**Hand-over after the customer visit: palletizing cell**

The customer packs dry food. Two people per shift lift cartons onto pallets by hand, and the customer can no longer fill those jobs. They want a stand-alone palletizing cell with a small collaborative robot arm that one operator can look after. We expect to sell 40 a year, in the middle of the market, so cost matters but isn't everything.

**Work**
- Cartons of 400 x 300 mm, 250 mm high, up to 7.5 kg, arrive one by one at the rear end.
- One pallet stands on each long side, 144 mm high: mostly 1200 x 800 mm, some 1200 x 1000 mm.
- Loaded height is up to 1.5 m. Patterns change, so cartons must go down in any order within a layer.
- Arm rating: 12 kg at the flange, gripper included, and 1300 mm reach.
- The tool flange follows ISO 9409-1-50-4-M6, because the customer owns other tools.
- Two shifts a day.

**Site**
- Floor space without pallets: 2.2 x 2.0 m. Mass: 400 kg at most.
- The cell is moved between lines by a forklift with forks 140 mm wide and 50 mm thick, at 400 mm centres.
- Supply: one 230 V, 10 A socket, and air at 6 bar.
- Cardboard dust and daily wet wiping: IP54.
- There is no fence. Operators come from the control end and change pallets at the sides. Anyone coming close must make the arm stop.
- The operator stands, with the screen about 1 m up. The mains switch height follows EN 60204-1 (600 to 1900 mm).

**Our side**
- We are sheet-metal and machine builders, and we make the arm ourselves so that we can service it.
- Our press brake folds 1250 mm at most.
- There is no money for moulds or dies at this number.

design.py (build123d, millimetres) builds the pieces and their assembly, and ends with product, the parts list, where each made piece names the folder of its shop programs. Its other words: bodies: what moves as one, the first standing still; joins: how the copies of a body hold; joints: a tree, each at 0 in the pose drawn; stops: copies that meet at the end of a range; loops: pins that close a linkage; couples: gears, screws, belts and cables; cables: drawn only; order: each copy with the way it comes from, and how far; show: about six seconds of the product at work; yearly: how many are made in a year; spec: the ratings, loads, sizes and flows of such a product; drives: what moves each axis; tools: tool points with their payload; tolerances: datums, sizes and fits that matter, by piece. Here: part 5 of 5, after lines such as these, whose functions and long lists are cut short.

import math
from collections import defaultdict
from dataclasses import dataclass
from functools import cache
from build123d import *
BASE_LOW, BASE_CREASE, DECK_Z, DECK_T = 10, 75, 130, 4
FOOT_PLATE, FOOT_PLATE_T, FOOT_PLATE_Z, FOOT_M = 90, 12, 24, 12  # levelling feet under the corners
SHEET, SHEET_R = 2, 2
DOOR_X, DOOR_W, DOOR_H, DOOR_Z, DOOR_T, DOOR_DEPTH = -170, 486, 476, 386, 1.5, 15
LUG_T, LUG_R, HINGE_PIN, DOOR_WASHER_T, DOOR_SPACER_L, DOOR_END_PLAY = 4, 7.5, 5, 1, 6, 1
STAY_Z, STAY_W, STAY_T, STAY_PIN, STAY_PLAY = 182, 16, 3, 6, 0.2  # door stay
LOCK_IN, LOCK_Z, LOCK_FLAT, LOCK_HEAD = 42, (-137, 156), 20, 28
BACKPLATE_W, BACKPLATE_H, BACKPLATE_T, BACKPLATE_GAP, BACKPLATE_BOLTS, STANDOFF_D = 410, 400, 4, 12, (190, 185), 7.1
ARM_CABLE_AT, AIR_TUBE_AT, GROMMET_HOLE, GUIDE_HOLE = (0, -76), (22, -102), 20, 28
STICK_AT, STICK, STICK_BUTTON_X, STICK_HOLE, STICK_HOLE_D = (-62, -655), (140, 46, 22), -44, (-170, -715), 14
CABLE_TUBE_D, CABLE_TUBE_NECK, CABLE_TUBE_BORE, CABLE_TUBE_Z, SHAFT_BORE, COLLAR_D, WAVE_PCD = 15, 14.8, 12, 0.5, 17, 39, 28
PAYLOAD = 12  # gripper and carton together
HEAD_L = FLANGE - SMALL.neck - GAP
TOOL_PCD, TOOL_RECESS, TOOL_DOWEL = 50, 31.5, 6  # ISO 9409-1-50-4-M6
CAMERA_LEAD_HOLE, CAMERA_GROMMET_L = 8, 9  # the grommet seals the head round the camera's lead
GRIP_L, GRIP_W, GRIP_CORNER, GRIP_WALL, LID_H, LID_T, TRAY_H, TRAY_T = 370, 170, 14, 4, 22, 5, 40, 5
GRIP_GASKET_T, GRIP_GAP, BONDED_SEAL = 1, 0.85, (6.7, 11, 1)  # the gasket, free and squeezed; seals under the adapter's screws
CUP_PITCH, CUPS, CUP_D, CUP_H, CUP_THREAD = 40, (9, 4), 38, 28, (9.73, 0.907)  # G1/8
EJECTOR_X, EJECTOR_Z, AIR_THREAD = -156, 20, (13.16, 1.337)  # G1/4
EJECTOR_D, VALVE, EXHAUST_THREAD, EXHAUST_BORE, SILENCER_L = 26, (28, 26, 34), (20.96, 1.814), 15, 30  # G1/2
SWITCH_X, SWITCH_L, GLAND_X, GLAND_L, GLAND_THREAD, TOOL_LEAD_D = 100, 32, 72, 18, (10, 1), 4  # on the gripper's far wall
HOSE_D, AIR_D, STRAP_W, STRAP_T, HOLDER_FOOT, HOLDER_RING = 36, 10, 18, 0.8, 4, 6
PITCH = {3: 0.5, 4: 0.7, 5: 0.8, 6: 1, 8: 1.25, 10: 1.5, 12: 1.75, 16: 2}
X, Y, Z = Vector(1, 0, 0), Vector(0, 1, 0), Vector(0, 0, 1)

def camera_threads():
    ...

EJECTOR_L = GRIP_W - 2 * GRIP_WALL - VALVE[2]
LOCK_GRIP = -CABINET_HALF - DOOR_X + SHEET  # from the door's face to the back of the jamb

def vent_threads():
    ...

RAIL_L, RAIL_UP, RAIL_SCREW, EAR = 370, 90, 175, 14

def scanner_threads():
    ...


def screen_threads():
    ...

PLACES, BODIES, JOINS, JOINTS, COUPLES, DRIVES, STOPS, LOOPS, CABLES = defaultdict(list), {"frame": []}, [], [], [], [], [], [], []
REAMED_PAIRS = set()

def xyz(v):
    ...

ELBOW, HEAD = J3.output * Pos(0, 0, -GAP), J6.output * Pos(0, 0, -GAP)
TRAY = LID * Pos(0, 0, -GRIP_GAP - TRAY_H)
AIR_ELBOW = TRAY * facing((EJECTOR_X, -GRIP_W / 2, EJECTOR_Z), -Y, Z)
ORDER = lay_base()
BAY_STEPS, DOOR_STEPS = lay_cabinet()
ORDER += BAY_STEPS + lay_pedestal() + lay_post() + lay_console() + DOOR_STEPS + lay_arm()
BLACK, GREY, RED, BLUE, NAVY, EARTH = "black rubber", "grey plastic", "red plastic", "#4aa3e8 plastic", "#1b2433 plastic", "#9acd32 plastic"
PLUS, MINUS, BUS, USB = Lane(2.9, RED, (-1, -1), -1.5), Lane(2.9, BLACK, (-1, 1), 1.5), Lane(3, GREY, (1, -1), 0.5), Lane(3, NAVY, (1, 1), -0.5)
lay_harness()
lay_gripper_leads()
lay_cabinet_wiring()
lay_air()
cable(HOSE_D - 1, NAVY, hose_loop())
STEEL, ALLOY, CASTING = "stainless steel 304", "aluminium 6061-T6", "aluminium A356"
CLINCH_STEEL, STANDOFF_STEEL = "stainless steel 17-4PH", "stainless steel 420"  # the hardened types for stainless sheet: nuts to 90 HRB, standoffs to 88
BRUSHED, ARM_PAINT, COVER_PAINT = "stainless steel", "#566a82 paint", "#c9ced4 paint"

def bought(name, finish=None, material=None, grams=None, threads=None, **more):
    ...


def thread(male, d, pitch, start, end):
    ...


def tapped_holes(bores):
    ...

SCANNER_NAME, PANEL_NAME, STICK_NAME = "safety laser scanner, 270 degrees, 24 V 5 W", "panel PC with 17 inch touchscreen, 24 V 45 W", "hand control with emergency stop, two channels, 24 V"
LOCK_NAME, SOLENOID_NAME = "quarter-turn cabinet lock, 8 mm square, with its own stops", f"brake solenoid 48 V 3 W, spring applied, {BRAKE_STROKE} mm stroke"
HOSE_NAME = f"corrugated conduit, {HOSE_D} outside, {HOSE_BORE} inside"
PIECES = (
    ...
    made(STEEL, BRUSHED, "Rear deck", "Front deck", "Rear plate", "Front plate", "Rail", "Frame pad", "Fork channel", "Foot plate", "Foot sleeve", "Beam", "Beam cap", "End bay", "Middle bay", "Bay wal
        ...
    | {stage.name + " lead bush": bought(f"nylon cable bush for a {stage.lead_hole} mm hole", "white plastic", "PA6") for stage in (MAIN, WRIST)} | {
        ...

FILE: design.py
        "Tool socket": bought("panel socket M8, 4 poles, 24 V, keyed, with its mating plug", "chrome", "brass C360", 8, thread(True, 8, 1, 0, -8)),
        "Camera": bought("USB colour camera 5 MP with lens, 5 V 2 W", "black plastic", "aluminium 6061-T6", 60, tapped_holes(camera_threads())),
        "Camera grommet": bought(f"split rubber sealing grommet for an {CAMERA_LEAD_HOLE} mm hole and a {USB.d} mm lead", "black rubber", "rubber EPDM"),
        "Vacuum valve": bought("valve block G1/4: suction valve, normally open, and blow-off valve, normally closed, 24 V 2 W each", "black plastic", "aluminium 6061-T6", 90,
                               thread(False, *AIR_THREAD, 0, 10) + thread(True, *AIR_THREAD, VALVE[2], VALVE[2] + 8)),
        "Ejector": bought("multistage vacuum ejector with non-return flaps, 6 bar, draws 360 l/min, -60 kPa", "aluminium", "aluminium 6061-T6", 110,
                          thread(False, *AIR_THREAD, 0, 10) + thread(False, *EXHAUST_THREAD, EJECTOR_L, EJECTOR_L - 10)),
        "Air elbow": bought("swivelling push-in elbow G1/4 for 10 mm tube, with sealing ring", "black plastic", "PBT-GF30", 25, thread(True, *AIR_THREAD, 0, -12)),
        "Silencer": bought("through-flow silencer G1/2, with sealing ring", "black plastic", "HDPE", 13, thread(True, *EXHAUST_THREAD, 0, -12)),
        "Vacuum switch": bought("vacuum switch G1/8, set to -30 kPa, 24 V 0.5 W, with sealing ring and lead", "black plastic", "PBT-GF30", 15, thread(True, *CUP_THREAD, 0, -6)),
        "Gripper gland": bought("cable gland M10 x 1, with sealing ring", "black plastic", "PA6", 3, thread(True, *GLAND_THREAD, 0, -6)),
        "Suction cup": bought(f"bellows suction cup {CUP_D}, G1/8, with sealing ring and self-closing valve", "#3c5478 rubber", "rubber NBR", 12, thread(True, *CUP_THREAD, 0, TRAY_T)),
        "Upper hose": bought(HOSE_NAME, NAVY, "PA6", 150, flexible=True),
        "Forearm hose": bought(HOSE_NAME, NAVY, "PA6", 70, flexible=True),
        "Hose plug": bought(f"split rubber end plug for a {HOSE_D} mm conduit, with strain relief for a {AIR_D} mm tube", "black rubber", "rubber EPDM"),
        "Upper strap": bought("worm-drive band clamp 100 to 120 x 18", "chrome", STEEL, 55, flexible=True),
        "Forearm strap": bought("worm-drive band clamp 80 to 100 x 18", "chrome", STEEL, 48, flexible=True),
        "Levelling foot": bought(f"low levelling foot 70, M{FOOT_M} x 60, with a locking patch on its thread", BRUSHED, STEEL, threads=thread(True, FOOT_M, PITCH[FOOT_M], 70, BASE_LOW)),
        "Lock nut M4": bought("ISO10511 M4"),
        "Lock nut M6": bought("ISO7040 M6"),
        "Earth stud": bought("weld stud M6 x 12, ISO 13918 PT, stainless", BRUSHED, STEEL, threads=thread(True, 6, PITCH[6], 2, 12)),
        "Ring terminal": bought("insulated crimp eye for an M6 stud and 4 mm2 wire", "yellow plastic", "copper", 2),
        "Bonded seal": bought("bonded seal M6, {} x {} x {}, nitrile".format(*BONDED_SEAL), "zinc steel", "steel DC01"),
        "Edge trim": bought(f"U-section edge trim for {2 * SHEET} mm sheet, cut to length", "black rubber", "rubber EPDM"),
        "Bottom hinge pin": bought(f"grooved pin {HINGE_PIN} x 10, round head, steel, ISO 8746", "zinc steel", "steel C45"),
        "Top hinge pin": bought(f"clevis pin ISO2341 A {HINGE_PIN} x 20", "zinc steel", "steel C45"),
        "Stay rivet": bought(f"grooved pin {STAY_PIN} x 12, round head, steel, ISO 8746", "zinc steel", "steel C45"),
        "Deck nut": bought("hexagon weld nut DIN 929 M8", BRUSHED, STEEL, threads=thread(False, 8, PITCH[8], 0, 6.5)),
        "Clinch nut M4": bought("CLINCH M4", BRUSHED, CLINCH_STEEL),
        "Clinch nut M5": bought("CLINCH M5", BRUSHED, CLINCH_STEEL),
        "Cable bush": bought(f"split nylon cable bush with a rounded mouth, for a {CABLE_TUBE_BORE} mm hole", "white plastic", "PA6"),
        "Console grommet": bought(f"rubber grommet for a {STICK_HOLE_D} mm hole", "black rubber", "rubber EPDM"),
        "Beam pad": bought("FOOT 40x12"),
        "Press standoff": bought(f"STANDOFF M5x{SHEET + BACKPLATE_GAP}", BRUSHED, STANDOFF_STEEL),
        "Door washer": bought(f"NYLON M{HINGE_PIN}"),
        "Door spacer": bought(f"nylon spacer sleeve 5.3 x 10 x {DOOR_SPACER_L}", "white plastic", "PA6"),
        "Lock barrel": bought(LOCK_NAME, "chrome", "zinc", 45, thread(True, LOCK_FLAT, 1.5, -DOOR_T, -14)),
        "Lock spindle": bought(LOCK_NAME, "chrome", "zinc", 20, thread(False, 5, PITCH[5], -LOCK_GRIP - 2.8, 7.2 - LOCK_GRIP)),
        "Lock cam": bought("cam with a dished nose for a quarter-turn lock, 27 mm", "zinc steel", "mild steel S235"),
        "Panel nut": bought("panel nut M20 x 1.5", "zinc steel", "brass C360", 8, thread(False, 20, 1.5, 0, 5)),
        "Mains gland": bought("cable gland M20 x 1.5", "grey plastic", "PA6", 12, thread(True, 20, 1.5, 0, -10)),
        "Air inlet": bought("bulkhead push-in fitting M20 x 1.5 for 10 mm tube", "chrome", "brass C360", 45, thread(True, 20, 1.5, 0, -10)),
        "Tube clip": bought(f"cushioned steel tube clip for a {AIR_D} mm tube, with one lug for an M5 screw", "zinc steel", "steel DC01", 8),
        "Grommet": bought(f"rubber grommet for a {GROMMET_HOLE} mm hole", "black rubber", "rubber EPDM"),
        "Tube guide": bought(f"nylon bell-mouth bush for a {GUIDE_HOLE} mm hole", BLUE, "PA6"),
        "Vent": bought("filter grille 122 for a 92 mm fan, IP54", "black plastic", "ABS", 90, tapped_holes(vent_threads())),
        "Fan": bought("fan 92 x 25, 24 V 2 W", "black plastic", "PBT-GF30", 95),
        "Isolator handle": bought("handle of a rotary isolator, for a 22.3 mm hole", "red plastic", "PA6", 40),
        "Isolator": bought("rotary isolator, 2 poles, 230 V 25 A, with its clamp", "grey plastic", "PA6", 130),
        "Arm controller": bought("arm controller with safety board and brake chopper, 48 V 30 A bus, 24 V 40 W", "grey paint", "steel DC01", 6500),
        "Drive supply": bought("enclosed power supply 230 V to 48 V 32 A, 1500 W, fused", "aluminium", "aluminium 5052-H32", 3000),

        "Filter regulator": bought("filter regulator G3/8 with shut-off valve, gauge and bracket, 6 bar", "grey plastic", "zinc", 600),
        "DIN rail": bought(f"top-hat rail 35 x 7.5 x {RAIL_L}", "zinc steel", "steel DC01"),
        "Terminals": bought("rail terminals 4 mm2, 32 A: three of them for earth, one with a 1 A fuse", "grey plastic", "PA6", 90),
        "Breaker": bought("circuit breaker with 30 mA residual-current trip, 2 poles, 230 V 10 A", "white plastic", "PA6", 240),
        **dict.fromkeys(("Contactor", "Second contactor"), bought("safety contactor 230 V 18 A with mirror contact, coil 24 V 5 W", "grey plastic", "PA6", 480)),
        "Safety relay": bought("safety relay, two channels, 24 V 3 W", "yellow plastic", "PA6", 260),
        "Control supply": bought("rail power supply 230 V to 24 V 10 A, fused", "aluminium", "aluminium 5052-H32", 900),
        "Network switch": bought("network switch, 5 ports, 24 V 3 W", "grey plastic", "ABS", 180),
        "Scanner head": bought(SCANNER_NAME, "#f2cf12 plastic", "aluminium A380", 620, tapped_holes(scanner_threads())),
        "Scanner window": bought(SCANNER_NAME, "black plastic", "PC", 380),
        "Scanner foot": bought(SCANNER_NAME, "#f2cf12 plastic", "aluminium A380", 190),
        "Scanner display": bought(SCANNER_NAME, "black plastic", "PC", 10),
        "Scanner socket": bought(SCANNER_NAME, "chrome", "brass C360", 20),
        "Panel PC": bought(PANEL_NAME, "#7d90a8 paint", "aluminium 6061-T6", 4600, tapped_holes(screen_threads())),
        "Screen glass": bought(PANEL_NAME, "#b5dcf0 plastic", "glass", 300),
        "Hand control": bought(STICK_NAME, "black plastic", "ABS", 230),
        "Stop button": bought(STICK_NAME, "red plastic", "PA6", 20)})

SHOW = [{"move": {"J2": -12, "J3": 4, "J4": -8, "J6": 90}, "seconds": 0.8},
        {"move": {"J2": 8, "J3": 24, "J4": 32}, "seconds": 0.9},
        {"move": {"J1": 85, "J6": -180, "J5": 12}, "seconds": 1.8},
        {"move": {"J2": -48, "J3": 22, "J4": -26, "J5": 0}, "seconds": 1.1},
        {"move": {"J2": 8, "J3": 24, "J4": 32}, "seconds": 0.9},
        {"move": {"J1": 0, "J2": 0, "J3": 0, "J4": 0, "J6": 0}, "seconds": 1.4}]

product = {
    "name": "Cobot palletizing cell",
    "yearly": 40,
    "pieces": PIECES,
    "bodies": BODIES,
    "joins": JOINS,
    "joints": JOINTS,
    "stops": STOPS,
    "loops": LOOPS,
    "couples": COUPLES,
    "drives": DRIVES,
    "tools": [{"on": "Tool head-1", "at": xyz((HEAD * Pos(0, 0, -HEAD_L)).position), "payload_kg": PAYLOAD}],
    "cables": CABLES,
    "order": ORDER,
    "tolerances": {"together": [list(pair) for pair in sorted(REAMED_PAIRS)]},
    "show": SHOW,
    "spec": {"grams": 350000,
             "volts": 230, "watts": 1800,
             "loads": [{"on": "Tool head-1", "newtons": round(9.81 * PAYLOAD), "way": xyz(-Z)}],
             "mates": [["Tool head-1", f"PCD {TOOL_PCD}"]],
             "flows": [{"of": "air", "bar": 6, "in": xyz((AIR_ELBOW * Pos(30, 0, 16)).position), "out": xyz((TRAY * Pos(EJECTOR_X, GRIP_W / 2 + 12, EJECTOR_Z)).position), "bore": 4}]},
}
